Hand-over after the visit to the toy importer.

They want a walking, barking plush puppy for young children to play with indoors. It is sold as a cheap impulse toy, so cost matters more than anything except safety. Plan for 200,000 a year.

What it must do once switched on, with no remote control:
- walk forward for at least 5 s, wagging its tail, then back up for at least 3 s with at least five barks, and repeat until it is switched off
- make at least 20 mm/s on a smooth floor
- keep at least 20 mm clear under the belly, so that it doesn't catch on toys or rug edges

Limits:
- standing size no more than 190 mm long, 150 mm wide over the ears and 180 mm high
- no more than 250 g with cells
- two AA cells (IEC LR6, up to 14.5 mm across and 50.5 mm long), 3 V, drawing 1.2 W at most

Safety and abuse:
- EN 71-1 applies. The eyes, the nose and anything that hangs on the toy must each stand a 90 N pull for 10 s.
- It must survive drops from 850 mm.
- The battery compartment may open only with a tool, and whatever fastens it must stay with the toy.
- Children will hold the legs and tail while it runs, and push the legs by hand. A 20 N push on a paw must not break the drive.

The buyer wants floppy ears, a ribbon collar with a bow, and a small bell that rings as it walks. It must feel soft all over, with no hard edges at the legs.

The maker moulds plastics and sews plush. It has no line for circuit boards and only a few hand-soldering places. Its moulds are mostly plain open-and-shut tools, and every side slide has to earn its cost.

**Design reasoning**

**What the brief turns into**

At the 250 g limit the toy weighs 2.45 N. Three loads size it:
- walking, which sets the motor and reduction
- a child's hand on a leg or the tail, which the drive must survive
- the 90 N pull on eyes, nose and bell

**One motor, two directions and a bark**

| Question | Option | Verdict |
|---|---|---|
| Reverse and bark | Board that reverses the motor and feeds a speaker | Loses: the maker has no board line |
| | Cam that shifts a gear and trips a bellows | Chosen: no circuit board, but a longer train |
| Motor position | Across the body | Loses: shaft, can and rear boss take 8 + 25 + 2.4 = 35.4 mm, and the gearbox is 30 mm wide inside |
| | Along the body, on a crown gear | Chosen |
| Cells | End to end | Loses: two take 101 mm, and the belly is about 81 mm long at that height |
| | Side by side, low between the hips | Chosen: keeps the weight down under a big head |
| Rear legs | Their own geared crank | Loses: a second train 60 mm further back |
| | A link from the front crank | Chosen, though the rear paws hardly lift |

**Walking**

Two cranks of 3 mm throw stand 180° apart. Each carries the top of a front leg, which slides on a post 17 mm lower, so the paw swings about 10° each way and also lifts. An eccentric on the same crank drives the rear leg in opposite phase.

- Needed at the crank: lifting 2.45 N × 3 mm = 7.4 mN m. Rear paws dragging: 0.4 × 1.23 N × 50 mm × 3/17 = 4.3 mN m. Together 11.7 mN m at most, as the front paws don't carry the whole weight.
- Given: a 140-size motor at an estimated 0.5 mN m, through 32/8 × 32/10 × 30/10 = 38.4 to 1 at 68%, gives 13 mN m. Stalled at 1.7 mN m, it gives 44.
- Speed: 3,700 rpm / 38.4 = 96 rpm. Each step is 2 × 3 × 50/17 = 17.6 mm, two a turn, so about 57 mm/s without slip.

The left link also rocks an arm on the tail hub, which wags the tail 11° each way.

**The ten-second cycle**

The shifting gear slides 4.4 mm: 2.4 mm of forward mesh, 0.6 mm of neutral and 1.4 mm of reverse. In reverse it drives an idler, which turns the crank the other way at the same ratio. A cam ridge holds it forward, and a spring returns it.

The cam's drive leaves the train ahead of the shifting gear. Taken from the crank, it would stop in neutral and never finish the shift. Its reduction from the crown shaft is 3.2³ × 4.8 = 157, so one turn takes 157 × 4 / 3,700 min = 10.2 s. The ridge gives about 5.9 s of walking and 3.8 s of backing.

Seven teeth on the same cam release a sprung lever against a soft bellows. The paddle moves 8.3 mm, which blows about π/4 × 25² × 8.3 = 4 ml through a squeaker reed.

**A child's hand on the leg**

With the crank pin at its lowest, a push F on a front paw puts F × 53/14 × 3 mm on the crank. The gear teeth bear an estimated 0.2 N m, which is only 18 N at the paw. A clutch between crank gear and crankshaft therefore slips at about 0.06 N m, or 5 N at the paw. That is above the motor's stall torque, but friction can move it.

At the end of a stroke the push runs straight through the crankshaft and the clutch can't help. There 20 N at the paw puts 59 N on the 3 mm crank pin, 1.6 mm from its root: 59 × 1.6 / 2.65 = 36 MPa, which acetal bears. On a rear leg the same 59 N bends the leg's own pin, 1.55 mm from its root. A 3 mm pin would bear 35 MPa, which is about the yield of its PP. The pin is therefore 4 mm thick, and the link's eye fits it: 59 × 1.55 / 6.28 = 15 MPa.

The tail bends on a coil spring between its hub and its core. The cam has a face ratchet that slips if the train is driven backward.

**Small parts that must stay on**

- Nose: its stud has a 4 × 4 mm neck, shut in between the head shells. With its core hole, 90 N / 12.3 mm² = 7.3 MPa.
- Eyes: each stem is held from inside by a 2.3 mm screw and a 9 mm washer. 90 N over π × 2.3 × 5.3 mm of thread is 2.4 MPa.
- Bell: a child can choke on a loose one, so it hangs on a welded ring of 1.5 mm wire. A split ring of 0.8 mm wire could open: its ends are free, so where the pull meets a single turn, each side bends under 45 N × 6.8 mm = 306 N mm. That gives about 6,100 MPa, far past the wire's yield. The welded ring has no ends to part. It bends under 90 N × 6.75 mm / π = 193 N mm, at about 580 MPa, so it may pull oval; in tension each side bears 45 N / 1.77 mm² = 25 MPa. This is the weakest of the three.

**Pieces and how they are made**

| Pieces | Material | Process | What it asks of the shape |
|---|---|---|---|
| Gearbox halves, battery box and door, reed holder | ABS | Injection moulding | Draft; openings in the rim or along the draw |
| Eyes, nose | Black ABS | Injection moulding, polished | Gates hidden; two slides for the nose |
| Gears, cam, clutch, cranks, levers | Acetal | Injection moulding | Mostly pin gates |
| Body and head shells, legs, links, tail hub and core | PP | Injection moulding | 1 mm shells; legs as open channels |
| Bellows | Soft PVC | Blow moulding | A neck sized by the mould |
| Crown shaft | C10C steel | Cold heading | Collar, knurled seats |
| Crankshaft | C45 steel | Sawn square wire | Plain ends |
| Springs | Spring steel | Coiled | |
| Bell loop | C45 steel | Wire bending | Feet spread inside the bell |
| Bell cups, contacts | DC01 steel | Stamping | 0.35 and 0.3 mm sheet |
| Coat, ears, sleeves | Plush | Cut flat, sewn | Darts, 5 mm seam allowance |
| Tongue; collar and bow | Felt; ribbon | Die-cut; cut and stitched | |

At 200,000 a year, moulds pay for every plastic piece. The battery box has three slides: two for its side screw bosses and one for the door's slots.

Bought: motor, slide switch, capacitor, resettable fuse, reed, 2 × 30 mm dowel pins, fifteen 2.3 × 8 mm tapping screws, one captive screw, washers, welded bell ring, bell pellet and stuffing.

**Wiring**

Plus contact, fuse, switch, red lead, motor, black lead, minus contact. The leads are 65 mm long, with their slack in the rump, and cross no moving joint. A 100 nF capacitor sits across the motor.

**Building and opening it**

1. Press five pins into the right gearbox half. Lay in the crown shaft, gears, motor, lever, squeaker and tail, and grease the teeth, cam and bearings.
2. Fit crank, crankshaft, crank gear and clutch to the left half and close it. Funnels in it find the pins. Press on the second crank in a jig.
3. Solder the leads to the battery box while it lies alongside, then set it on its pegs.
4. Fit links, legs and body shells, one side at a time.
5. Close the head shells round the neck, with eyes and nose in place.
6. Pad, pull on the coat, sew it shut and glue its hem to the battery box. Add the collar, and wind the bow's band through the bell's ring.

The user opens only the battery door. The sewn coat closes off the rest, so the drive is not meant for repair.

**Check against the brief**

| Target | Verdict |
|---|---|
| 190 × 150 × 180 mm | Met: about 171 × 135 × 163 mm |
| 250 g | Met: planned at 180 g; the pieces add up to an estimated 205 g |
| Walk 5 s, back 3 s, five barks | Met up to about 4,300 rpm; at 3,700: 5.9 s, 3.8 s, and five barks while it backs, after two during the shift; to be tested with fresh cells or a light load, as a faster motor shortens the walk: at an estimated 3,700 / (1 − 0.5/1.7) = 5,240 rpm unloaded, to 4.2 s, and the backing to 2.7 s. The cam train's reduction must be raised by about 30%, which also covers fresh cells at 3.2 V |
| 20 mm/s | To be tested: 57 mm/s without slip, but the rear paws drag |
| 20 mm under the belly | Met: 25 mm, at the switch knob |
| 1.2 W | Met walking, not shown stalled: an estimated 0.15 A × 3 V = 0.45 W walking, and at most 0.4 A × 3 V = 1.2 W stalled, as the motor is bought with a winding for that; one that stalls at 0.45 A would draw 1.35 W. Fresh cells give about 1.6 V each, so a lower stall current must be ordered. The motor gives 44 mN m at the stalled crank, against 11.7 for walking; pace and cycle are to be tested with it |
| 90 N on eyes and nose | Stresses are low; the shells' grip is to be tested |
| 90 N on the bell | To be tested: by calculation the welded ring may pull oval but can't open, with 25 MPa of tension a side; the loop's 0.9 mm feet, which could straighten through their 1 mm holes, are still to be calculated; ring, loop, band and stitching are to be pulled |
| EN 71-1 otherwise | Open: ears, tongue, bow and tail hang by seams still to be sized for 90 N, and the bark's loudness is to be measured |
| 850 mm drop | To be tested |
| Tool-only battery door, captive screw | Met: the screw's 2.3 mm thread can't drop through the door's 1.9 mm hole |
| 20 N on a paw | To be tested: clutch, crank pin and the rear leg's 4 mm pin bear it by calculation |
| Legs and tail held while it runs | To be tested: the motor stalls or the clutch slips, and the tail's spring gives |
| Soft all over | Plush covers shells and legs, to be judged by hand; missed at the battery frame under the belly, which stays bare: will the buyer take that or pay for a plush flap, at most 5 mm thick to keep 20 mm clear? |
| Two AA cells | Met: the longest cells leave 3.6 mm for the springs, and two of 14.5 mm take 29 of the bay's 30 mm |
| Ears, collar, bow and bell | Ears, collar and bow met as drawn; the bell swings free on its ring, but whether the walk rings it is to be tested |
| Low cost | Not costed: pieces, moulds, sewing and assembly are still to be priced |

Two weak spots stay open. With little friction the clutch may slip just below stall; its arms and notches must be reshaped to hold above 44 mN m. A long stall also draws up to the 0.4 A that the fuse just holds, so the toy may stop until the fuse cools, or the motor may go on heating inside the plush. That heat must be worked out, and fuse and winding matched to it, before release.

**Battery frame still to settle**

The model that follows has no flap over the battery frame. The bare frame holds up its release until the buyer has answered.

design.py (build123d, millimetres) builds the pieces and their assembly, and ends with product, the parts list, where each made piece names the folder of its shop programs. Its other words: bodies: what moves as one, the first standing still; joins: how the copies of a body hold; joints: a tree, each at 0 in the pose drawn; rattles: tumbles in a closed room; stops: copies that meet at the end of a range; loops: pins that close a linkage; couples: gears, screws, belts and cables; followers: pushed along until they touch; springs: their two ends; cables: drawn only; order: each copy with the way it comes from, and how far; show: about six seconds of the product at work; along: threaded on before the wire is fixed; pushed: stays until it is moved on; slings: cloth or cord fast to two bodies; bends: pressed aside as the other moves; in_place: wound, tied or threaded where it sits; yearly: how many are made in a year; spec: the ratings, loads, sizes and flows of such a product; turn: leaves its place by turning; drives: what moves each axis; balances: it walks, flies, swims or balances. Part 1 of 3:

FILE: design.py
"""Walking, barking plush puppy for two AA cells.

The puppy looks along -y and its left side is +x. Most pieces are drawn in side view (X back, Y up, Z to the left);
ears, leg sleeves and the bow in front view (X to the left, Y up, Z forward).
"""

import math
from functools import cache

from build123d import *


SIDE, FRONT = Location(Plane.YZ), Location(Plane.XZ)
LEFT, RIGHT = 1, -1
ON_BASE = (Align.CENTER, Align.CENTER, Align.MIN)


def polar(origin, length, angle):
    return (origin[0] + length * math.cos(math.radians(angle)), origin[1] + length * math.sin(math.radians(angle)))


def bearing(a, b):
    return math.degrees(math.atan2(b[1] - a[1], b[0] - a[0]))


def spine(*rows):
    """Ribs of a symmetric shape: two points of its profile, half its width, and how full it is at each point (2: round)."""
    return tuple((*r, *r, 0, 0, 2, 2) if len(r) == 2 else (*r[:4], -r[4], r[4], *r[5:]) for r in rows)


def limb(*rows):
    """Ribs of a limb: its outer and inner point, how far it reaches back and forward."""
    return tuple((*r[:2], *r[:2], r[2], r[2], 2, 2) if len(r) == 3 else (*r, r[6]) for r in rows)


# ---------------------------------------------------------------- fur
CLOTH, SEAM_ALLOWANCE = 0.5, 5
HEAD = spine((-76, 111), (-73, 123, -75.5, 101, 21, 2, 2.5), (-67, 129, -68.5, 95.5, 32, 1.8, 2.8), (-60, 135, -57, 90.5, 36, 1.6, 2.9),
             (-54, 145, -48, 84, 38, 1.7, 2.8), (-46, 156, -39, 81, 40, 2.3, 2.8), (-30, 162, -27, 84, 40, 2.9, 2.6),
             (-7, 159, -11, 94, 39, 2.8, 2.4), (11, 145, 6, 105, 29, 2.3, 2.2), (17, 124))
BODY = spine((68, 60), (64, 78, 63, 41, 33, 2.1, 2.6), (49, 89, 47, 31.5, 46, 2.2, 3), (30, 91, 21, 30.5, 48, 2.2, 3),
             (17, 90, -10, 30.5, 46, 2.2, 3), (9, 90, -37, 32.5, 46, 2.1, 3.3), (6, 91, -50, 49, 44, 2, 2.7), (4, 93, -53, 69, 31, 2, 2),
             (1, 101, -57, 80, 31, 2, 2), (1, 111, -58, 98, 31, 2, 2), (-6, 122, -51, 117, 23, 2, 2), (-28, 127))
CHIN = spine((-61, 75), (-65, 78, -55, 77, 7.5, 2, 2), (-66.5, 83, -47, 81, 13, 2.1, 2), (-65, 89, -40, 87, 16, 2.2, 2), (-59, 94, -39, 93, 12, 2, 2), (-48, 98))
TAIL = spine((74, 131), (65, 126, 83, 126, 10.5, 2, 2), (60, 116, 88, 113, 15, 2, 2), (59, 101, 87, 92, 14, 2, 2),
             (52, 90, 75, 76, 15, 2, 2), (41, 84, 60, 64, 16, 2, 2), (42, 67))
EAR = limb((14, 152, 21), (25, 156.5, 25, 149, 12, 32, 2.1), (39, 148, 33, 140, 6, 38, 2.2), (53, 131, 40, 122, 7, 47, 2.3),
           (63, 111, 46, 100, 11, 60, 2.4), (67, 92, 49, 83, 14, 63, 2.5), (65, 76, 52, 70, 13, 48, 2.3), (61, 65, 28))
FRONT_SLEEVE = limb((36, -0.6, 0), (48, 2, 25, 3, -11, 11, 2.3), (53, 10, 21, 12, -18, 16, 2.2), (52, 25, 20, 25, -24, 15, 2.2),
                    (49, 44, 18, 40, -23, 14, 2.2), (39, 62, 15, 56, -17, 8, 2), (24, 68, -4))
REAR_SLEEVE = limb((36, -0.4, 0), (48, 2, 25, 3, -11, 11, 2.3), (52, 11, 22, 12, -17, 16, 2.2), (52, 28, 21, 25, -20, 15, 2.2),
                   (49, 46, 18, 40, -22, 20, 2.2), (40, 64, 16, 56, -15, 15, 2), (24, 68, 0))
DART_TIP, HEAD_DARTS, BODY_DARTS = 14, ((-25, 124), (-10, 40, 90, 150)), ((8, 62), (25, 75, -90, 185))  # the middle of a panel, and the directions of its darts; the pile hides them
NECK, NECK_D, NECK_TILT, NECK_FUR_TOP = (-26, 85), 62, 22, 101
HEM, HEM_TUCK, HEM_LEAN = 5, 1.7, 12  # the belly is tucked in round the battery box and glued to its wall over this height
EAR_SEAM, EAR_EDGE = ((26.5, 152), 15), ((39, 143), 15)  # a seam: a point on it, and the direction to the side that stays
CHIN_SEAM = ((-53, 0), 180)
TAIL_SEAM = ((57.5, 78), 42)
SLEEVE_SEAM, SLEEVE_EDGE = ((19, 32.5), -53), -3  # a sleeve's two panels meet so far behind the leg's middle
LEG_HOLE, LEG_HOLE_D, LEG_HOLE_LEAN, LEG_HOLE_BACK = (35, 34), 30, 12, (2.5, 4.5)
TAIL_HOLE_D, JAW_HOLE_D, NOSE_HOLE_D, EYE_HOLE_D = 20, 8, 8, 10
LEG_PAD_SEAM, TAIL_PAD_SEAM, CHIN_PAD_SEAM, MUZZLE_PAD = ((28, 23), -47), ((70, 91), 55), ((-58.5, 0), 180), (-58.2, 97, 108)
FLANK_PAD, FLANK_PAD_X = ((-38, 58), (-22, 76), (4, 83), (50, 83), (56, 66), (56, 58), (12, 58), (9, 47), (0, 47), (-3, 58)), 26
TONGUE, TONGUE_W, TONGUE_L, TONGUE_R, FELT = (-59, 92.5), 13, 7, 6, 1

# ---------------------------------------------------------------- face, collar and bell
EYE, EYE_D, EYE_YAW, EYE_PITCH = (-50, 126, 21.5), 15.6, 34, 10
EYE_SKIRT, EYE_WALL, STEM_D = 3.5, 1.5, 4.8
EYE_SEAT = EYE_SKIRT + CLOTH  # the skirt pins the fur to the shell
EYE_WASHER = (3.2, 9, 0.8)  # ISO 7093 M3
EYE_WAY = Vector(-math.cos(math.radians(EYE_YAW)), math.tan(math.radians(EYE_PITCH)), math.sin(math.radians(EYE_YAW))).normalized()
EYE_PAD = tuple(Vector(*EYE) - EYE_WAY * EYE_SEAT)
NOSE, NOSE_TILT, NOSE_SEAT = (-75.2, 115.5), 12, 3
NOSE_RIBS = spine((-8, 2), (-6.8, 4.8, -6.8, -1.6, 3.8, 2.2, 2.2), (-4.4, 6.2, -4.4, -5.2, 6.6, 2.4, 2.4), (-2, 6.7, -2, -6.8, 7.6, 2.5, 2.5),
                  (0, 6.8, 0, -6.2, 7.6, 2.5, 2.2), (2, 6.7, 2, -6.8, 7.6, 2.5, 2.5), (4.4, 6.2, 4.4, -5.2, 6.6, 2.4, 2.4),
                  (6.8, 4.8, 6.8, -1.6, 3.8, 2.2, 2.2), (8, 2))
NOSTRIL, NOSTRIL_D = (3.4, 0.3, 7.3), 3.6
CLEFT, CLEFT_D = ((0.5, 8.6), (-4.4, 6), (-6.7, -0.5)), 1.8
NOSE_STUD_D, NOSE_NECK, NOSE_BARB = 6.8, 4, -5.2
FACE_FLATS = ((EYE, tuple(EYE_WAY), 15, 3),)
RIBBON, COLLAR_W, RIBBON_FLAT = 0.4, 10, 0.6
COLLAR_LAP, BAND_LAP = 30, 170  # degrees by which the ends overlap and are box-stitched
COLLAR_D = NECK_D + 0.4 + 2 * RIBBON
BOW, BAND_D, BAND_W = (-57.5, 70), 8, 6
BOW_WING = ((3.3, -1.2, 2.2), (3.5, -1.9, 2.4), (6, -5.5, 3.6), (8.7, -9.2, 4.8), (11, -12.2, 5.4), (12.2, -14, 4.8), (10.5, -12, 1.8))  # top, bottom, depth
BOW_STEP, PLEAT = 3.4, 0.5
RING_D, RING_WIRE = 15, 1.5  # welded shut: a split ring could open under the pull
BELL_D, BELL_RIM_D, BELL_H, BELL_CORNER, BELL_SHEET = 21, 24.4, 19.6, 8, 0.35
BELL_BOSS_D, BELL_BOSS_H = 5.6, 0.5  # the raised seat of the loop
BELL_SLIT, BELL_SLIT_ANGLE, BELL_LIP, PELLET_D = (14, 1.2), 45, 0.6, 5
BELL_FLANGE_D = BELL_RIM_D - 3 * BELL_SHEET
LOOP_WIRE, LOOP_R, LOOP_LEG, LOOP_KNEE, LOOP_FOOT, LOOP_SPREAD, LOOP_HOLE_D = 0.9, 1.6, 4.3, 1, 3, 80, 1

# ---------------------------------------------------------------- shells
WALL, RIB, SHELL_WALL, DRAFT, LEAN = 1, 1.2, 1, 1, 0.03
BODY_SHELL = spine((62, 61), (58, 76, 58, 46, 23, 2.3, 2.4), (46, 85, 46, 35, 32.5, 2.4, 2.6), (27, 87, 22, 32, 33, 2.4, 2.6),
                   (12, 86.5, -10, 32, 33, 2.4, 2.9), (4, 87.5, -35, 36, 33, 2.3, 3.6), (1, 91, -47.5, 53, 32, 2, 3.2),
                   (-0.7, 97, -51.2, 75, 26, 2.1, 2.2), (-1, 104, -52, 96, 25.5, 2, 2), (-1, 112, -52, 112, 25.5, 2, 2),
                   (-1, 122, -52, 122, 25.5, 2, 2), (-8, 134, -45, 134, 18.5, 2, 2), (-26.5, 140))
HEAD_SHELL = spine((-72, 115), (-68.5, 121.5, -70.5, 107.5, 10, 2.2, 2.4), (-61, 123, -62, 103.5, 17, 2, 2.8), (-53, 128, -53, 103, 24, 1.8, 2.8),
                   (-48, 140, -45, 102, 29, 2, 2.8), (-41, 152, -36, 101, 32, 2.2, 2.8), (-28, 157, -26, 101, 33, 2.4, 2.8),
                   (-9, 154, -12, 101, 32, 2.4, 2.6), (6, 142, 2, 107, 23, 2.2, 2.2), (12, 124))
STEM_L = EYE_SEAT + SHELL_WALL
SHELL_FLATS = ((EYE_PAD, tuple(EYE_WAY), 13.5, 6),)
SHELL_NECK, SHELL_NECK_D, SHELL_NECK_TOP = -26.5, 51, (109.5, 118)  # it rises to its top only where the head's pegs enter
NECK_PEG, NECK_PEG_D = (SHELL_NECK, 113), 3.5
JAW, JAW_D, JAW_L = (-50.8, 85), 5, 12
HEAD_VENTS, HEAD_VENT = [(-20, z) for z in (145, 134, 123)], (28, 9)  # these and the neck's let the bark out; the flank's cool the motor
NECK_VENTS, FLANK_VENTS, BODY_VENT = [(y, 93) for y in (-34, -22)], [(y, 63) for y in (-13, -1, 11, 23)], (9.5, 25)
KEEPER_L = 11.5  # rib above each hip that keeps the leg's top on its pin
BODY_WELLS, HEAD_WELLS = ((18, 79.5), (53, 51)), ((-59, 112), (0, 127))
BELLY_EDGE, BELLY_TAB_W, LEG_SLOT_TOP, LEG_ROOM, TAIL_SLOT_D, SHUT_OFF, SHELL_REACH = 37, 10, 47, 14.5, 15, 3, 38
SCREW_D, SCREW_L, PILOT_D, CLEAR_D, WELL_D, WELL_FLOOR, BOSS_D, BOSS_L = 2.3, 8, 1.8, 2.5, 4.8, 1.6, 5.4, 7  # tapping screws 2.3 x 8

# ---------------------------------------------------------------- gear train
MODULE, PRESSURE, MESH_PLAY, PINION_SHIFT = 0.5, 20, 0.05, 0.3
MOTOR_T, CROWN_T, PINION_T, WHEEL_T, CRANK_T, CAM_T = 8, 32, 10, 32, 30, 48
MOTOR_SHIFT, MOTOR_PINION_W = 0.4, 4
WHEEL_W, PINION_W, SHIFT_PINION_W, END_PLAY, TOOTH_LEAD = 1.6, 2.5, 2.9, 0.2, 0.3
CRANK_BACKLASH, CRANK_TIP = 0.05, 0.05  # the crank gear's teeth are so much thinner and longer, and its centres have no play
SHAFT_D, SHAFT_L, RUN_D, PRESS_D, HUB_D = 2, 30, 2.1, 1.95, 4.4  # the fixed shafts are dowel pins ISO 2338 2 x 30
SEAT_D, SEAT_L, FUNNEL = 1.97, 4, 0.7  # they are pressed into the right half; the left half finds them with funnels
CROWN_SHAFT_D, SHAFT_CHAMFER = 1.5, 0.2  # the only round shaft that turns; its collar is as thick as the others
SQUARE, SQUARE_L, SOCKET = 2, 35, 1.94  # the crankshaft; motor to crank is 32/8 x 32/10 x 30/10 = 38.4 to 1


def centres(teeth, play=MESH_PLAY):
    """Centre distance of a pinion and a wheel of so many teeth."""
    return MODULE * ((PINION_T + teeth) / 2 + PINION_SHIFT) + play


FRONT_HIP, REAR_HIP, ROCKER, THROW = (-27, 50), (33, 50), 17, 3
CRANK = (FRONT_HIP[0], FRONT_HIP[1] + ROCKER)
SHIFT_ANGLE = -15
SHIFT = polar(CRANK, centres(CRANK_T, 0), SHIFT_ANGLE)
IDLER = polar(CRANK, centres(CRANK_T, 0), SHIFT_ANGLE - 2 * math.degrees(math.asin((MODULE * WHEEL_T + MESH_PLAY) / 2 / centres(CRANK_T, 0))))
CROWN = polar(SHIFT, centres(WHEEL_T), -38)
STACK = polar(CROWN, centres(WHEEL_T), 84)
CAM = polar(STACK, centres(CAM_T), 135)
CROWN_RIM, CROWN_TIP, CROWN_ROOT, CROWN_BACK, CROWN_FLANKS = (7.8, 9), -1.8, -2.9, -4, (0.2, 0.56)
CROWN_TOP, CROWN_SEAT_L = 7.2, 5
STACK_X, STACK_STEP, TAKE_OFF_W = -13.05, 2.3, 2.2
COLLAR_X = (STACK_X + TAKE_OFF_W, STACK_X + STACK_STEP + WHEEL_W + PINION_W + 0.1)  # take-off pinion and crown gear are pressed home against it
KNURLS = ((COLLAR_X[0] - TAKE_OFF_W, COLLAR_X[0] - 0.3), (COLLAR_X[1] + 0.3, COLLAR_X[1] + CROWN_SEAT_L))
CAM_WHEEL_X, CAM_WHEEL_W, CAM_WEB, CAM_HUB_L = -6.45, 2.3, 0.8, 3.5
RATCHETS, RATCHET_R, RATCHET_L, RATCHET_H, CAM_DISC_R, CAM_DISC_T = 8, (6, 8.6), 2.4, 0.6, 9, 1  # the shift spring holds this ratchet in; worked backward, it slips
CAM_X = CAM_WHEEL_X + CAM_WEB + RATCHET_H
REVERSE_X, FORWARD_ENGAGE, NEUTRAL, REVERSE_ENGAGE = 0, 2.4, 0.6, 1.4
SHIFT_TRAVEL = FORWARD_ENGAGE + NEUTRAL + REVERSE_ENGAGE
FORWARD_X = REVERSE_X + SHIFT_TRAVEL
IDLER_X = REVERSE_X + REVERSE_ENGAGE - WHEEL_W
SHIFT_SPRING_X = FORWARD_X + WHEEL_W + SHIFT_PINION_W
CRANK_GEAR_X, CRANK_GEAR_W = SHIFT_SPRING_X - FORWARD_ENGAGE, 2.6
CRANK_GEAR_CLEAR = CRANK_GEAR_X + CRANK_GEAR_W + 0.8  # bosses beside the crank gear end here
CLUTCH_R, CLUTCH_W, CLUTCH_ARM_T, CLUTCH_SHOE, CLUTCH_ARM, CLUTCH_HUB_D, CLUTCH_CUP_D = 4.9, 5.2, 1.1, 64, 90, 4.6, 12.8  # greased, it slips at about 0.06 N m either way; the teeth bear 0.2
CLUTCH_ARM_TIP, CLUTCH_FILLET = 18, 0.5  # an arm runs on so many degrees past its nose
DETENTS, DETENT_H, DETENT_FLANKS = 8, 0.4, (60, 26)  # steep where backing pulls the arm out of its notch, shallow where walking pushes it in
FACE_CAM_R, WALK_ARC, DROP_ARC, BACK_ARC, LIFT_ARC = (5.2, 7.2), 110, 56, 96, 68
BARK_RING_R, BARK_R, BARK_LIFT, BARK_W, BARKS, BARK_PITCH, BARK_DWELL = 8.2, 11.3, 2.15, 2.25, 7, 21, 11  # the dwell lets the pawl fall all the way
YOKE_T, YOKE_BUSH, PIP_D = 1.5, 8, 2.4
LEVER, PAWL_ANGLE, LEVER_T, LEVER_W, LEVER_HUB_L, LEVER_SWING = polar(CAM, 15.6, 165), 138, 2.2, 3, 10, 20
PADDLE, PADDLE_FOOT, PADDLE_AHEAD = (1.4, 23, 11), 7, 1.5  # thickness, height, width; it starts so far above the lever's shaft, and its face lies so far ahead
BELLOWS_Z, BELLOWS_D, BELLOWS_FOLD_D, BELLOWS_FOLDS, BELLOWS_L, BELLOWS_WALL = 107, 29, 21, 4, 19, 0.4  # a stroke of 8.3 blows 3.8 ml, in about 0.1 s
BELLOWS_NECK_D, BELLOWS_NECK_L = 20, 3.5  # the neck is hardly blown and comes out 1 thick; nothing fits inside it
BELLOWS_Y = LEVER[0] - PADDLE_AHEAD - 0.2
HOLDER_Y, HOLDER_BOSS_D, HOLDER_BOSS_L = BELLOWS_Y + BELLOWS_L + BELLOWS_NECK_L, 9.6, 4
REED_D, REED_NOSE_D, REED_L = 7.3, 5, 10
BARK_SPRING_X, BARK_SPRING_Z = -2.9, 95
BARK_SPRING, SHIFT_SPRING = (5, 0.4, 7, 18.5), (3.2, 0.3, 8, 10.5)  # outside, wire, coils, free length
MOTOR_D, MOTOR_L, MOTOR_FRONT_BOSS, MOTOR_REAR_BOSS, MOTOR_SHAFT_L = 21, 25, (6.2, 1.7), (9.9, 2.4), 8  # size 140
MOTOR_Y, TERMINAL_Z, TERMINAL_X, TERMINAL_BLOCK = CROWN[0] + 14, 7.6, 3, (9, 3, 2.4)

# ---------------------------------------------------------------- gearbox, legs and tail
BOX_HALF, BOX_FLOOR, BOX_BOSS_X, BOX_CORNER = 16, 45.5, 13.2, 2.5
TOWER_FRONT, TOWER_BACK, TOWER_TOP, MOTOR_ROOF = -44.2, HOLDER_Y + 2 * WALL + 0.2, 123.4, 70
TAIL_PIVOT, TAIL_TILT, TAIL_FORK, TAIL_JOURNAL_D = (44, 67), 30, 8.2, 3
TAIL_ROOT, TAIL_STEM_D, TAIL_STEM_L = polar(TAIL_PIVOT, 1.8, TAIL_TILT + 90), 4.2, 14.5
TAIL_SPRING, TAIL_SPRING_L, TAIL_STUB_L = (5.8, 0.9, 13, 17), 17, 3.6  # it only bends; laid right over, it passes on 0.07 N m
TAIL_STUB_D = TAIL_SPRING[0] - 2 * TAIL_SPRING[1] + 0.1
TAIL_ARC, TAIL_ROD_W, TAIL_T, TAIL_KNOB_D = (polar(TAIL_ROOT, TAIL_STEM_L + TAIL_SPRING_L + 2.4, TAIL_TILT), (77.5, 99), (73, 117)), 4.4, 3, 9
TAIL_CORNERS = [polar(polar(TAIL_PIVOT, up * TAIL_FORK, TAIL_TILT + 90), out, TAIL_TILT) for up, out in ((-1, -5), (-1, 7), (1, 7), (1, -7))]
BOX_OUTLINE = ((-37, BOX_FLOOR), (39, BOX_FLOOR), *TAIL_CORNERS[:3], (TAIL_CORNERS[3][0] - 1.1, MOTOR_ROOF), (3.5, MOTOR_ROOF), (1.5, 75), (-3.5, 79.5), (-6.5, 88),
               (TOWER_BACK, 92.5), (TOWER_BACK, TOWER_TOP), (-37.8, TOWER_TOP), (-37.8, 104.5), (TOWER_FRONT, 101.5), (TOWER_FRONT, 88), (-42.8, 80), (-42.8, 53))
BOX_SCREWS = {(-45.4, 76): 0, (-25, TOWER_TOP + 2.6): -90, (28, MOTOR_ROOF + 2.6): -90}  # lugs, and the way to the wall
BOX_PEGS, PEG_D = {(8, MOTOR_ROOF + 2.2): -90, (-45, 67): 0}, 2.4
BOSSES = {STACK: (BOX_BOSS_X, BOX_BOSS_X), SHIFT: (BOX_BOSS_X, BOX_BOSS_X), CAM: (CAM_HUB_L - CAM_WHEEL_X + 0.1, BOX_BOSS_X),  # how far from the middle the right and the left one end
          LEVER: (LEVER_HUB_L / 2 + 0.1, LEVER_HUB_L / 2 + 0.1), IDLER: (0.1 - IDLER_X, CRANK_GEAR_CLEAR)}
LINK_X, LINK_T, LINK_W, LEG_X, LEG_T = 16.2, 2.5, 5, 19, 3
CRANK_HUB_D, ECCENTRIC_D, STRAP_D, PIN_D, POST_D, SHOULDER_D, PLAY = 5, 15.6, 20, 3, 4.6, 7, 0.25
REAR_PIN_D = 4  # the rear leg's own pin is of PP, and thicker than the crank's
POST_END = LEG_X + LEG_T + 0.3
TAIL_SLOT = (9, 3.7)
KNEE_Z, LEG_WALL, PAW_X, PAW_ROUND, TACKS, TACK_D = 42, 1.3, (28, 43.5), 2.2, ((-7, 6), (1, 6)), 2
LEG_BACK = ((90, LEG_X), (KNEE_Z, LEG_X), (22, PAW_X[0]), (10, PAW_X[0]), (0, PAW_X[0] + PAW_ROUND))  # from the top down, height and x of the leg's inner face,
LEG_WEB = ((90, LEG_X + LEG_T), (KNEE_Z, LEG_X + LEG_T), *((z, x + LEG_WALL) for z, x in LEG_BACK[2:]))  # of its web's outer face
LEG_RIM = ((90, LEG_X + LEG_T), (67, LEG_X + LEG_T), (57, LEG_X + 7.5), (KNEE_Z, LEG_X + 7.5), (22, 36), (11, PAW_X[1]), (0, PAW_X[1]))  # and of its flanges' rims
PAW = ((-12.7, 10.5), (-12.5, 5.7), (-5, 1.4), (4, 1.4), (11, 5))  # it fills the toe of its sleeve
FRONT_LEG = ((4, 71), (-4, 71), (-8, 56), (-8, 43), (-3.5, 30), (-2, 12.5), *PAW, (8, 30), (8, 43), (8, 56))
REAR_LEG = ((4, 71), (-4, 71), (-8, 52), (-7, 38), (2, 22), (-1, 12.5), *PAW, (13.5, 24), (7, 38), (8, 52))
FRONT_SWING, REAR_SWING = math.degrees(math.atan(THROW / ROCKER)), math.degrees(math.asin(THROW / ROCKER))
TAIL_WAG = math.degrees(math.atan(THROW / math.cos(math.radians(TAIL_TILT)) / (LINK_X + LINK_T / 2)))

# ---------------------------------------------------------------- battery box
CELL_D, CELL_L, CELL_X = 14.5, 50.3, 7.45  # AA cells, IEC LR6
BAY_FRONT, BAY_RIM, BAY_WALL, BAY_HALF, DECK_L = -22, 29, 1.2, 15, 8.6
STRIP, CONTACT_W, CONTACT_H, TAB_W, TAB_R, LUG_L, FOLD_L, ROOF = 0.3, 6.6, 14.5, 3, 1, 2.6, 0.8, 1.2
CELL_SPRING, CELL_SPRING_L = (4.8, 0.45, 3, 6.8), 3.8  # at each minus end: 3 N on the shortest cell, 5 N on the longest
GUARD_W, GUARD_H = 1.2, 0.6  # ribs beside the plus contact, which keep a reversed cell off it
TAB_ARC = math.pi / 2 * (TAB_R + STRIP / 2)
BAY_BACK = BAY_FRONT + CELL_L + CELL_SPRING_L + 2 * STRIP
BAY_TOP = BOX_FLOOR - 0.4
BAY_CEILING, CELL_Z = BAY_TOP - ROOF, BAY_RIM + CELL_D / 2 + 0.1
BAY_ENDS = (BAY_FRONT - BAY_WALL, BAY_BACK + DECK_L + 2 * BAY_WALL)
DECK_Y = BAY_BACK + BAY_WALL + DECK_L / 2
FRAME_Z, FRAME_SIDE, FRAME_END = (26.3, BAY_RIM + 1), 1.6, 3  # the frame round the door, which also covers the edge of the fur
BAY_SCREW, BAY_BOSS_X, BAY_BOSS_D = (4.5, 41), 23, 4.6  # one from each body shell
BAY_PEGS, BAY_PEG_D = (-20.3, 29.5), 3.2  # they set the box under the gearbox
DOOR_T, DOOR_RIB_T, DOOR_RIBS = 1.5, 1.2, {0: 4.3, -14.2: 3, 14.2: 3}  # x and height
DOOR_TONGUES, DOOR_TONGUE = (-9, 9), (8, 2.8)
DOOR_SCREW, DOOR_HOLE_D, CAPTIVE_L, CAPTIVE_NECK = (-8, DECK_Y), 1.9, 12, (1.6, 6.5)  # the screw is wound through the door once, and then hangs in it by its neck
SWITCH, SWITCH_BODY, SWITCH_KNOB, SWITCH_TRAVEL, SWITCH_PITCH = (5, DECK_Y), (8.6, 3.7, 3.5), (1.5, 5), 2, 2.5  # SS12D00
SWITCH_PIN, STAKE = (0.6, 0.3, 3.5), (2, 3, 0.8)
SWITCH_PIN_Z = BAY_RIM + WALL + SWITCH_BODY[2] + SWITCH_PIN[2]
FUSE, FUSE_D, FUSE_T, FUSE_PITCH, FUSE_WIRE = (10.6, DECK_Y, 41.6), 7.4, 3.1, 5.1, 0.5


# ================================================================ shapes that pieces share
def blend(ribs, fine):
    """Ribs at closer steps, on a smooth curve through the given ones; the first and the last close to a point."""
    count, slopes = len(ribs), [[0] * 8 for _ in ribs]
    for end, near, way in ((0, ribs[1], 0.575), (-1, ribs[-2], -0.575)):
        u, v, w = way * (near[0] - near[2]), way * (near[1] - near[3]), way * (near[5] - near[4])
        slopes[end] = [u, v, -u, -v, -w, w, 0, 0]
    for _ in range(20):
        for k in range(1, count - 1):
            slopes[k] = [(3 * (b - a) - p - q) / 4 for a, b, p, q in zip(ribs[k - 1], ribs[k + 1], slopes[k - 1], slopes[k + 1])]
    steps = [(k, i / fine) for k in range(count - 1) for i in range(fine)] + [(count - 2, 1)]
    return [[(1 + 2 * t) * (1 - t) ** 2 * a + t * (1 - t) ** 2 * p + t * t * (3 - 2 * t) * b + t * t * (t - 1) * q
             for a, b, p, q in zip(ribs[k], ribs[k + 1], slopes[k], slopes[k + 1])] for k, t in steps]


def section(rib, count, lean, pleat):
    """Points round one rib, from its first point over the +Z side to its second, and back."""
    a, b, points = Vector(rib[0], rib[1]), Vector(rib[2], rib[3]), []
    for k in range(count):
        c, s = math.cos(2 * math.pi * k / count), math.sin(2 * math.pi * k / count)
        n = (rib[6] * (1 + c) + rib[7] * (1 - c)) / 2
        r = (abs(c) ** n + abs(s) ** n) ** (-1 / n)
        along, across = c * r * (1 - lean * abs(s * r)), s * r * (1 - pleat * math.exp(-10 * c * c))
        points.append(b + (a - b) * ((1 + along) / 2) + Vector(0, 0, (rib[4] + rib[5] + (rib[5] - rib[4]) * across) / 2))
    return points


def flattened(point, flats):
    """The point, drawn toward each flat (centre, normal, radius, sharpness of its edge) and its mirror image where it lies near them."""
    moved = point
    for at, way, radius, edge in flats:
        for side in (LEFT, RIGHT):
            normal, off = Vector(*way[:2], side * way[2]), point - Vector(*at[:2], side * at[2])
            height = off.dot(normal)
            moved = moved - normal * (height * math.exp(-((off - normal * height).length / radius) ** edge - (height / 22) ** 6))
    return moved


@cache
def pillow(ribs, inset=0.0, half=False, flats=(), lean=0.0, pleat=0.0):
    """A smooth solid lofted through ribs, or what lies inset under its skin. half: only the +Z side; lean: its draft."""
    count, fine = (64, 4) if flats else (32, 3)
    rings = [[flattened(p, flats) for p in section(rib, count, lean, pleat)] for rib in blend(ribs, fine)]
    normal = lambda i, k: (rings[i][(k + 1) % count] - rings[i][k - 1]).cross(rings[i + 1][k] - rings[i - 1][k]).normalized()
    mid = len(rings) // 2
    step = inset * math.copysign(1, normal(mid, 0).dot(rings[mid][count // 2] - rings[mid][0]))
    tips = [Vertex(rings[end][0] + sum((normal(i, k) for k in range(count)), Vector()).normalized() * step) for end, i in ((0, 1), (-1, len(rings) - 2))]
    wires = []
    for i in range(1, len(rings) - 1):
        points = [p + normal(i, k) * step for k, p in enumerate(rings[i])]
        if half:
            points = points[:count // 2 + 1]
            rise, draw = Vector(0, 0, points[1].Z), (points[-1] - points[0]).normalized() * (lean * points[1].Z)
            wires.append(Wire([Edge.make_spline(points, [rise + draw, draw - rise], parameters=list(range(len(points))), scale=False)]))
        else:
            wires.append(Wire([Edge.make_spline(points, periodic=True, parameters=list(range(count + 1)))]))
    skin = Shell.make_loft([tips[0], *wires, tips[1]]).face()
    solid = Solid(Shell([skin, Face(Wire([e for e in skin.edges() if e.length > 1]))] if half else [skin]))
    return solid if solid.volume > 0 else Solid(solid.wrapped.Reversed())


def seam_plane(seam):
    at, angle = seam
    return Plane(at, z_dir=polar((0, 0), 1, angle))


def post(at, d, root, tip, draft=DRAFT):
    """A drafted boss or core pin along Z, d across at its tip."""
    length = abs(tip - root)
    plane = Plane((*at, root), z_dir=(0, 0, tip - root))
    return Solid.make_cone(d / 2 + length * math.tan(math.radians(draft)), d / 2, length, plane) if draft else Solid.make_cylinder(d / 2, length, plane)


def rod(start, angle, d, length):
    """A round bar that lies in the XY plane."""
    return Solid.make_cylinder(d / 2, length, Plane(start, x_dir=(0, 0, -1), z_dir=polar((0, 0), 1, angle)))


def lead_in(at, d, mouth, way, size=0.3):
    """The chamfer at the mouth of a hole that runs on along Z, up (1) or down (-1)."""
    return post(at, d, mouth, mouth + way * size, 45)


def rounded(points, radius):
    with BuildSketch(mode=Mode.PRIVATE) as outline:
        Polygon(*points, align=None)
        if radius:
            fillet(outline.vertices(), radius)
    return outline.sketch


def oblong(at, width, height, radius=0):
    return rounded([(at[0] + u * width / 2, at[1] + v * height / 2) for u, v in ((-1, -1), (1, -1), (1, 1), (-1, 1))], radius)


def drafted(outline, root, tip, draft=DRAFT):
    """The outline at height root, drawn along Z to tip and narrowing that way."""
    solid = Solid.extrude(Pos(0, 0, root) * outline.face(), (0, 0, tip - root))
    return solid.draft(solid.faces().filter_by(Plane.XY, reverse=True), Plane((0, 0, root), z_dir=(0, 0, tip - root)), draft)


def toothed(teeth, shift=0.0, thinner=0.0, longer=0.0):
    """Outline of an involute gear with its first tooth on +X."""
    alpha, pitch_r = math.radians(PRESSURE), MODULE * teeth / 2
    base, tip, root = pitch_r * math.cos(alpha), pitch_r + MODULE * (1 + min(shift, PINION_SHIFT)) + longer, pitch_r - MODULE * (1.25 - shift)
    involute = lambda a: math.tan(a) - a
    half = lambda r: math.degrees((math.pi / 2 + 2 * shift * math.tan(alpha) - thinner / MODULE) / teeth + involute(alpha) - involute(math.acos(min(1, base / r))))
    foot = max(base, root + 0.1)
    radii, edges = (root, foot, (foot + tip) / 2, tip), []
    for k in range(teeth):
        up, down, following = ([polar((0, 0), r, (k + n) * 360 / teeth + way * half(max(r, foot))) for r in radii] for n, way in ((0, -1), (0, 1), (1, -1)))
        edges += [Edge.make_line(*up[:2]), Edge.make_three_point_arc(*up[1:]), Edge.make_line(up[3], down[3]),
                  Edge.make_three_point_arc(*down[:0:-1]), Edge.make_line(down[1], down[0]), Edge.make_line(down[0], following[0])]
    return Face(Wire(edges))


def tooth_lead(teeth, shift, at, way):
    """The ring that chamfers the ends of teeth that slide into mesh, on a face at that height which looks up (1) or down (-1)."""
    tip = MODULE * (teeth / 2 + 1 + shift)
    corner = [(tip - TOOTH_LEAD - 0.1, 0, at + way * 0.1), (tip + 0.1, 0, at + way * 0.1), (tip + 0.1, 0, at - way * (TOOTH_LEAD + 0.1))]
    return Solid.revolve(Face(Wire.make_polygon(corner)), 360, Axis.Z)


def handed(side, plane=Plane.XY):
    if side == RIGHT:
        mirror(about=plane, mode=Mode.REPLACE)


# ================================================================ fur
def head_fur_holes():
    """Punched openings: start, direction, diameter, depth."""
    up = Vector(*polar((0, 0), 1, 90 + NECK_TILT))
    return [(Vector(*NECK) - up * 15, up, NECK_D + 0.2, 40), (Vector(*EYE), -EYE_WAY, EYE_HOLE_D, 8),
            (Vector(*polar(NOSE, -5, -NOSE_TILT)), Vector(*polar((0, 0), 1, -NOSE_TILT)), NOSE_HOLE_D, 10)]


def body_fur_holes():
    inward, forward = Vector(0, *polar((0, 0), 1, -LEG_HOLE_LEAN)), -Vector(*polar((0, 0), 1, TAIL_SEAM[1]))
    legs = [(Vector(hip[0] + back, LEG_HOLE[1], LEG_HOLE[0]) - inward * 8, inward, LEG_HOLE_D, 32) for hip, back in zip((FRONT_HIP, REAR_HIP), LEG_HOLE_BACK)]
    return [*legs, (Vector(*TAIL_SEAM[0]) - forward * 14, forward, TAIL_HOLE_D, 20), (Vector(JAW[0] - JAW_L, JAW[1]), Vector(1, 0, 0), JAW_HOLE_D, 12)]


def punch(holes):
    for start, way, d, depth in holes:
        add(Solid.make_cylinder(d / 2, depth, Plane(start, z_dir=way)), mode=Mode.SUBTRACT)


def head_form(inset):
    """Half the head, or what lies inset under its skin. The fur is drawn in round the eye and under its skirt."""
    with BuildPart(mode=Mode.PRIVATE) as form:
        add(pillow(HEAD, inset, True, FACE_FLATS))
        punch([(Vector(*EYE) + EYE_WAY * 8, -EYE_WAY, EYE_D + 0.14 + 2 * inset, 8 + EYE_SKIRT + inset)])
    return form.part


def body_form(inset):
    """Half the body, or what lies inset under its skin. The belly is tucked up beside the battery box and comes down along its wall."""
    around = lambda grow: oblong((sum(BAY_ENDS) / 2, 0), BAY_ENDS[1] - BAY_ENDS[0] + 0.3 + 2 * grow, 2 * (BAY_HALF + BAY_WALL + grow) + 0.3, 2 + grow)
    top = FRAME_Z[1] + HEM + inset
    with BuildPart(mode=Mode.PRIVATE) as form:
        add(pillow(BODY, inset, True))
        hem = Solid.extrude(Pos(0, 0, -top - 1) * around(CLOTH - inset).face(), (0, 0, 14))
        tuck = (drafted(around(HEM_TUCK + inset * (1 - math.tan(math.radians(HEM_LEAN)))), -top, 12 - top, -HEM_LEAN) - hem).solid()
        add(FRONT * hem)
        add(FRONT * tuck.fillet(0.45 + inset, tuck.edges().group_by(Axis.Z)[0]), mode=Mode.SUBTRACT)
        split(bisect_by=Plane.XY)
    return form.part


def head_fur(side):
    with BuildPart() as fur:
        add(head_form(0))
        add(head_form(CLOTH), mode=Mode.SUBTRACT)
        punch(head_fur_holes())
        handed(side)
    return fur.part


def body_fur(side):
    with BuildPart() as fur:
        add(body_form(0))
        add(body_form(CLOTH), mode=Mode.SUBTRACT)
        for seam in (((0, NECK_FUR_TOP), -90), ((0, FRAME_Z[1]), 90)):
            split(bisect_by=seam_plane(seam))
        punch(body_fur_holes())
        handed(side)
    return fur.part


def panel(ribs, seams, side, half=False):
    """One open panel of plush: the skin of a shape between its seams. half: only the +Z side."""
    with BuildPart() as fur:
        add(pillow(ribs, 0, half))
        for seam in seams:
            split(bisect_by=seam)
        add(pillow(ribs, CLOTH, half), mode=Mode.SUBTRACT)
        handed(side, Plane.XY if half else Plane.YZ)
    return fur.part


def ear_seams(lining):
    return [seam_plane(EAR_SEAM), -seam_plane(EAR_EDGE)] if lining else [seam_plane(EAR_EDGE)]


def sleeve_seams(back):
    return [seam_plane(SLEEVE_SEAM), Plane((0, 0, SLEEVE_EDGE), z_dir=(0, 0, -1 if back else 1))]


def make_left_head_fur():
    return head_fur(LEFT)


def make_right_head_fur():
    return head_fur(RIGHT)


def make_left_body_fur():
    return body_fur(LEFT)


def make_right_body_fur():
    return body_fur(RIGHT)


def make_left_ear():
    return panel(EAR, ear_seams(lining=False), LEFT)


def make_left_ear_lining():
    return panel(EAR, ear_seams(lining=True), LEFT)


def make_right_ear():
    return panel(EAR, ear_seams(lining=False), RIGHT)


def make_right_ear_lining():
    return panel(EAR, ear_seams(lining=True), RIGHT)


def make_left_chin_fur():
    return panel(CHIN, [seam_plane(CHIN_SEAM)], LEFT, half=True)


def make_right_chin_fur():
    return panel(CHIN, [seam_plane(CHIN_SEAM)], RIGHT, half=True)


def make_left_tail_sleeve():
    return panel(TAIL, [seam_plane(TAIL_SEAM)], LEFT, half=True)


def make_right_tail_sleeve():
    return panel(TAIL, [seam_plane(TAIL_SEAM)], RIGHT, half=True)


def make_left_front_sleeve():
    return panel(FRONT_SLEEVE, sleeve_seams(back=False), LEFT)


def make_left_front_sleeve_back():
    return panel(FRONT_SLEEVE, sleeve_seams(back=True), LEFT)


def make_right_front_sleeve():
    return panel(FRONT_SLEEVE, sleeve_seams(back=False), RIGHT)


def make_right_front_sleeve_back():
    return panel(FRONT_SLEEVE, sleeve_seams(back=True), RIGHT)


def make_left_rear_sleeve():
    return panel(REAR_SLEEVE, sleeve_seams(back=False), LEFT)


def make_left_rear_sleeve_back():
    return panel(REAR_SLEEVE, sleeve_seams(back=True), LEFT)


def make_right_rear_sleeve():
    return panel(REAR_SLEEVE, sleeve_seams(back=False), RIGHT)


def make_right_rear_sleeve_back():
    return panel(REAR_SLEEVE, sleeve_seams(back=True), RIGHT)


def leg_padding(ribs, outline, side):
    with BuildPart() as padding:
        add(pillow(ribs, CLOTH))
        split(bisect_by=seam_plane(LEG_PAD_SEAM))
        split(bisect_by=seam_plane(((0, PAW[-1][1]), 90)))
        add(FRONT.inverse() * SIDE * leg_blank(outline), mode=Mode.SUBTRACT)
        handed(side, Plane.YZ)
    return padding.part


def flank_padding(side):  # between the shell and the fur, clear of the legs
    with BuildPart() as padding:
        extrude(Pos(0, 0, FLANK_PAD_X) * rounded(FLANK_PAD, 3), 30, dir=(0, 0, 1))
        add(pillow(BODY, CLOTH, True), mode=Mode.INTERSECT)
        add(shell_body(BODY_SHELL, (), 0), mode=Mode.SUBTRACT)
        handed(side)
    return padding.part


def make_chin_padding():
    with BuildPart() as padding:
        add(pillow(CHIN, CLOTH))
        split(bisect_by=seam_plane(CHIN_PAD_SEAM))
        add(rod(JAW, 180, JAW_D, JAW_L), mode=Mode.SUBTRACT)
    return padding.part


def make_muzzle_padding():
    with BuildPart() as padding:
        back, bottom, top = MUZZLE_PAD
        add(pillow(HEAD, CLOTH, True, FACE_FLATS))
        for seam in (((back, 0), 180), ((0, bottom), 90), ((0, top), -90)):
            split(bisect_by=seam_plane(seam))
        add(shell_body(HEAD_SHELL, SHELL_FLATS, 0), mode=Mode.SUBTRACT)
        mirror(about=Plane.XY)
    return padding.part


def make_tail_padding():
    with BuildPart() as padding:
        add(pillow(TAIL, CLOTH))
        split(bisect_by=seam_plane(TAIL_PAD_SEAM))
        add(make_tail_core(), mode=Mode.SUBTRACT)
    return padding.part


def make_tongue():
    with BuildPart() as tongue:
        with BuildSketch() as outline:
            Rectangle(TONGUE_W, TONGUE_L, align=(Align.CENTER, Align.MAX))
            fillet(outline.vertices().group_by(Axis.Y)[0], TONGUE_R)
        extrude(amount=FELT)
    return tongue.part


# ================================================================ face, collar and bell
def make_eye():
    with BuildPart() as eye:
        with BuildSketch(Plane.XZ):
            for grow, mode in ((0, Mode.ADD), (-EYE_WALL, Mode.SUBTRACT)):
                r = EYE_D / 2 + grow
                with BuildLine():
                    RadiusArc((0, r), (r, 0), r)
                    Polyline((r, 0), (r + 0.05, -EYE_SKIRT), (0, -EYE_SKIRT), (0, r))
                make_face(mode=mode)
        revolve(axis=Axis.Z)
        add(post((0, 0), STEM_D, EYE_D / 2 - 1, -STEM_L, 0.5))  # stem, screwed from inside the head
        chamfer(eye.edges().sort_by(Axis.Z)[0], 0.3)
        add(post((0, 0), PILOT_D - 0.1, -STEM_L, SCREW_L + 1 - STEM_L, 0.5), mode=Mode.SUBTRACT)
    return eye.part


def washer(inside, outside, thickness):
    with BuildPart() as ring:
        Cylinder(outside / 2, thickness, align=ON_BASE)
        Hole(inside / 2)
    return ring.part


def make_eye_washer():
    return washer(*EYE_WASHER)


def nose_pin():
    return post((0, 0), 2, NOSE_BARB - 1.5, 4, 0.5)


def make_nose():
    with BuildPart() as nose:
        add(pillow(NOSE_RIBS, 0, True))
        with Locations(*[(side * NOSTRIL[0], *NOSTRIL[1:]) for side in (LEFT, RIGHT)]):
            Sphere(NOSTRIL_D / 2, mode=Mode.SUBTRACT)
        with BuildLine(Plane.YZ) as cleft:
            ThreePointArc(*CLEFT)
        with BuildSketch(Plane(cleft.line @ 0, z_dir=cleft.line % 0)):
            Circle(CLEFT_D / 2)
        sweep(mode=Mode.SUBTRACT)
        with BuildSketch(Plane.XY):  # cored from behind
            with Locations((0, 0.6)):
                Ellipse(6.2, 4.9)
        extrude(amount=3.2, taper=12, mode=Mode.SUBTRACT)
        add(post((0, 0), NOSE_STUD_D, 3.5, -NOSE_SEAT + 0.1, 0.5))  # stud that the muzzle closes on
        with Locations((0, 0, NOSE_BARB)):
            Box(NOSE_NECK, NOSE_NECK, -NOSE_BARB, align=ON_BASE)
        add(post((0, 0), NOSE_STUD_D - 0.1, NOSE_BARB, NOSE_BARB - 1.5))
        add(nose_pin(), mode=Mode.SUBTRACT)
    return nose.part


def ribbon_bends(d, lap):
    """Inside radius and angle of the bends that wind a ribbon once round and on over its own start."""
    return [(d / 2 - RIBBON + k * (RIBBON + 0.02) / 2, angle) for k, angle in enumerate((180, 180, lap))]


def ribbon_loop(d, width, lap):
    with BuildPart() as loop:
        with BuildLine() as path:
            at, way = Vector(0, RIBBON / 2 - d / 2), Vector(1, 0)
            for radius, angle in ribbon_bends(d, lap):
                flat = Line(at, at + way * RIBBON_FLAT)
                bend = JernArc(flat @ 1, way, radius + RIBBON / 2, angle)
                at, way = bend @ 1, bend % 1
        with BuildSketch(Plane.YZ):
            with Locations((RIBBON / 2 - d / 2, 0)):
                Rectangle(RIBBON, width)
        sweep(path=path.wire())
    return loop.part


def make_collar():
    return ribbon_loop(COLLAR_D, COLLAR_W, COLLAR_LAP)


def make_bow_band():
    return ribbon_loop(BAND_D, BAND_W, BAND_LAP)


def bow_folds(inset):
    """Lines across the ribbon from one wing's end to the other, each with its pleat; or those that lie inset behind its face."""
    rows = [(k * BOW_STEP, *BOW_WING[abs(k)]) for k in range(1 - len(BOW_WING), len(BOW_WING))]
    rings = [section((x, top, x, bottom, -depth, depth, 2.4, 2.4), 28, 0, PLEAT) for x, top, bottom, depth in rows]

    def behind(i, k):
        normal = (rings[i][k + 1] - rings[i][k - 1]).cross(rings[min(i + 1, len(rings) - 1)][k] - rings[max(i - 1, 0)][k]).normalized()
        return rings[i][k] - Vector(0, normal.Y, normal.Z) * (inset / (1 - normal.X ** 2))

    return [Edge.make_spline([behind(i, k) for k in range(15)]) for i in range(len(rings))]


def make_bow():
    with BuildPart() as bow:
        loft([Face(Wire([front, Edge.make_line(front @ 1, back @ 1), back, Edge.make_line(back @ 0, front @ 0)])) for front, back in zip(bow_folds(0), bow_folds(RIBBON))])
    return bow.part


def make_ring():
    with BuildPart() as ring:
        Torus((RING_D - RING_WIRE) / 2, RING_WIRE / 2)
    return ring.part


def bell_form(inset, flange_d, boss=False):
    """Half the bell with its flange on Z = 0, or what lies inset under its skin."""
    r, top, base = BELL_D / 2 - inset, BELL_H / 2 - inset, BELL_SHEET - inset
    with BuildPart(mode=Mode.PRIVATE) as form:
        with BuildSketch(Plane.XZ) as profile:
            Polygon((0, -3), (flange_d / 2, -3), (flange_d / 2, base), (r, base), (r, top), (0, top), align=None)
            fillet(profile.vertices().sort_by_distance((r, top, 0))[0], BELL_CORNER - inset)
            fillet(profile.vertices().sort_by_distance((r, base, 0))[0], 0.6 + inset)
        revolve(axis=Axis.Z)
        if boss:
            add(post((0, 0), BELL_BOSS_D - 0.6 * inset, top - 1, top + BELL_BOSS_H, 55))
    return form.part


def bell_cup(flange_d, boss=False):
    with BuildPart(mode=Mode.PRIVATE) as cup:
        add(bell_form(0, flange_d, boss))
        add(bell_form(BELL_SHEET, flange_d + 2, boss), mode=Mode.SUBTRACT)
    return cup.part


def bell_top(rolled):
    with BuildPart() as top:
        add(bell_cup(BELL_FLANGE_D + (0 if rolled else 1.9 * (math.pi * BELL_SHEET + BELL_LIP)), boss=True))
        if rolled:
            with BuildSketch(Plane.XZ):  # the rim, rolled round the lower cup's flange
                with Locations((BELL_FLANGE_D / 2 - 1, -BELL_SHEET / 2)):
                    SlotCenterToCenter(2, 3 * BELL_SHEET)
                    SlotCenterToCenter(2, BELL_SHEET, mode=Mode.SUBTRACT)
                with Locations((BELL_FLANGE_D / 2 - BELL_LIP, 0)):
                    Rectangle(4, 2, align=(Align.MAX, Align.CENTER), mode=Mode.SUBTRACT)
            revolve(axis=Axis.Z)
        with BuildSketch(Plane.XY.offset(BELL_H / 2 - 2)):
            with Locations((0, LOOP_R), (0, -LOOP_R)):
                Circle(LOOP_HOLE_D / 2)
        extrude(amount=3, mode=Mode.SUBTRACT)
    return top.part


def make_bell_top():
    return bell_top(rolled=True)


def make_bell_bottom():
    with BuildPart() as bottom:
        add(bell_cup(BELL_FLANGE_D))
        with BuildSketch(Plane.XY.offset(2)):  # sound slits
            with PolarLocations(0, 2, angular_range=180):
                SlotOverall(*BELL_SLIT, rotation=BELL_SLIT_ANGLE)
        extrude(amount=BELL_H / 2, mode=Mode.SUBTRACT)
    return bottom.part


def make_bell_loop():
    with BuildPart() as loop:
        with BuildLine() as path:
            CenterArc((0, 0), LOOP_R, 0, 180)
            for side in (LEFT, RIGHT):
                Line((side * LOOP_R, 0), (side * LOOP_R, -LOOP_LEG))
                foot = JernArc((side * LOOP_R, -LOOP_LEG), (0, -1), LOOP_KNEE, side * LOOP_SPREAD)  # spread inside the bell
                Line(foot @ 1, foot @ 1 + (foot % 1) * LOOP_FOOT)
        with BuildSketch(Plane(path.wire() @ 0, z_dir=path.wire() % 0)):
            Circle(LOOP_WIRE / 2)
        sweep(path=path.wire())
    return loop.part


def make_pellet():
    with BuildPart() as pellet:
        Sphere(PELLET_D / 2)
    return pellet.part


# ================================================================ shells
def shell_body(ribs, flats, inset):
    return pillow(ribs, inset, True, flats, LEAN)


def screw_well(at, foot, floor, hole):
    """A sunk screw seat that reaches down to foot: its tube, and the pin that cores it from outside."""
    pin = post(at, WELL_D, SHELL_REACH, foot + floor, 0.5) + post(at, hole, foot + floor, foot, 0.5)
    return post(at, WELL_D + 2 * SHELL_WALL, SHELL_REACH, foot, 0.5), pin


def joint_wells(places, side):
    """Wells at the parting: the screws go in from the left and bite in the right half."""
    return [screw_well(at, 0, *((WELL_FLOOR, CLEAR_D) if side == LEFT else (BOSS_L, PILOT_D))) for at in places]


def body_shell_features(side):
    """Bosses inside, pins from outside, and openings."""
    wells = joint_wells(BODY_WELLS, side) + [screw_well(at, foot, WELL_FLOOR, CLEAR_D) for at, foot in ((FRONT_HIP, POST_END), (REAR_HIP, POST_END), (BAY_SCREW, BAY_BOSS_X))]
    a, b, c, d = FRONT_HIP[0] - LEG_ROOM, BAY_SCREW[0] - BELLY_TAB_W / 2, BAY_SCREW[0] + BELLY_TAB_W / 2, REAR_HIP[0] + LEG_ROOM
    belly = rounded([(a, 20), (d, 20), (d, LEG_SLOT_TOP), (c, LEG_SLOT_TOP), (c, BELLY_EDGE), (b, BELLY_EDGE), (b, LEG_SLOT_TOP), (a, LEG_SLOT_TOP)], 2.5)
    low, high = SHELL_NECK_TOP
    neck = rounded([(SHELL_NECK + u, z) for u, z in ((-32, low), (-10, low), (-5, high), (5, high), (10, low), (32, low), (32, 146), (-32, 146))], 0)
    openings = [drafted(belly, 0, SHELL_REACH, SHUT_OFF), drafted(neck, 0, 32, SHUT_OFF),
                post(NECK_PEG, NECK_PEG_D + 0.3, 22, 28), rod(polar(TAIL_SEAM[0], 4, TAIL_TILT + 180), TAIL_TILT, TAIL_SLOT_D, 12),
                *(drafted(oblong(at, *BODY_VENT, 3), 18, SHELL_REACH, SHUT_OFF) for at in NECK_VENTS + FLANK_VENTS)]
    keepers = [drafted(oblong((y, z + (KEEPER_L + 3) / 2), SHELL_WALL + 0.2, KEEPER_L - 3), SHELL_REACH, POST_END, 0.5) for y, z in (FRONT_HIP, REAR_HIP)]
    return [*(tube for tube, _ in wells), *keepers], [pin for _, pin in wells], openings


def head_shell_features(side):
    wells = joint_wells(HEAD_WELLS, side)
    peg = post(NECK_PEG, NECK_PEG_D, SHELL_REACH, SHELL_NECK_D / 2 - 2.5)
    stem = (Vector(*EYE_PAD) - EYE_WAY * (SHELL_WALL / 2))
    with BuildSketch(mode=Mode.PRIVATE) as eye_hole:
        with Locations((stem.X, stem.Y)):
            SlotOverall(STEM_D + 1, STEM_D - 0.3, rotation=90)
    openings = [rod((SHELL_NECK, 94), 90, SHELL_NECK_D + 0.4, NECK_PEG[1] - 97),
                Location(polar(NOSE, NOSE_SEAT + 1, -NOSE_TILT), -NOSE_TILT) * drafted(oblong((0, 0), 4, NOSE_NECK + 0.15), 0, NOSE_NECK / 2 + 0.1),
                drafted(eye_hole.sketch, stem.Z - 5, stem.Z + 5, SHUT_OFF), *(drafted(oblong(at, *HEAD_VENT, 2.2), 12, 36, SHUT_OFF) for at in HEAD_VENTS)]
    return [*(tube for tube, _ in wells), peg], [pin for _, pin in wells], openings

def jaw():
    return (rod(JAW, 180, JAW_D, JAW_L - JAW_D / 2) + Pos(JAW[0] - JAW_L + JAW_D / 2, JAW[1]) * Rot(0, 90, 0) * Solid.make_sphere(JAW_D / 2)).split(Plane.XY)


def shell(ribs, flats, features, side, outside=()):
    bosses, pins, openings = features
    with BuildPart() as half:
        add(shell_body(ribs, flats, 0))
        for piece in outside:
            add(piece)
        add(shell_body(ribs, flats, SHELL_WALL).cut(*bosses), mode=Mode.SUBTRACT)
        add(pins + openings, mode=Mode.SUBTRACT)
        handed(side)
    return half.part


def make_left_body_shell():
    return shell(BODY_SHELL, (), body_shell_features(LEFT), LEFT, [jaw()])


def make_right_body_shell():
    return shell(BODY_SHELL, (), body_shell_features(RIGHT), RIGHT, [jaw()])


def make_left_head_shell():
    return shell(HEAD_SHELL, SHELL_FLATS, head_shell_features(LEFT), LEFT)


def make_right_head_shell():
    return shell(HEAD_SHELL, SHELL_FLATS, head_shell_features(RIGHT), RIGHT)


# ================================================================ gearbox
def gearbox_room(wall):
    with BuildSketch(mode=Mode.PRIVATE) as outline:
        add(rounded(BOX_OUTLINE, BOX_CORNER))
        offset(amount=-wall)
    return drafted(outline.sketch, 0, BOX_HALF - wall)


def notch_pin(start, angle, d, length):
    """A rod whose outer end leans, as the mould shuts on it."""
    return rod(start, angle, d, length).split(Plane(polar(start, length, angle), z_dir=(*polar((0, 0), -1, angle), -math.tan(math.radians(2 * SHUT_OFF)))))


def gearbox_notches():
    """Openings in the rim: for the reed holder, the tail and its journals, the battery box's pegs, the leads, over and under the motor, and where no wall is needed."""
    axis_foot = polar(TAIL_PIVOT, TAIL_FORK + 1, TAIL_TILT - 90)
    return [notch_pin((TOWER_BACK - 2, BELLOWS_Z), 0, HOLDER_BOSS_D + 0.2, 3), rod(axis_foot, TAIL_TILT + 90, TAIL_JOURNAL_D + PLAY, 2 * TAIL_FORK + 2),
            notch_pin(polar(TAIL_ROOT, 4, TAIL_TILT), TAIL_TILT, 8.4, 4), *(notch_pin((y, BOX_FLOOR + 2), -90, BAY_PEG_D + 0.1, 3) for y in BAY_PEGS),
            drafted(oblong((38, BOX_FLOOR + 1.5), 9, 9), 0, 12, 3), drafted(oblong((MOTOR_Y + MOTOR_L / 2 - 1, BOX_FLOOR), 18, 5), 0, 11, 3),
            drafted(oblong((MOTOR_Y + MOTOR_L / 2 + 0.5, MOTOR_ROOF), 12, 5), 0, 11, 3),
            drafted(oblong((CROWN[0] + 1.5, BOX_FLOOR), 19, 5), 0, 12.5, 3), drafted(oblong((-37.5, 113.5), 4, 13), 0, 12.5, 3)]


def hip_core(hip):
    return post(hip, POST_D - 0.2, BOX_HALF - WALL - 0.1, BOX_HALF + 1.4)
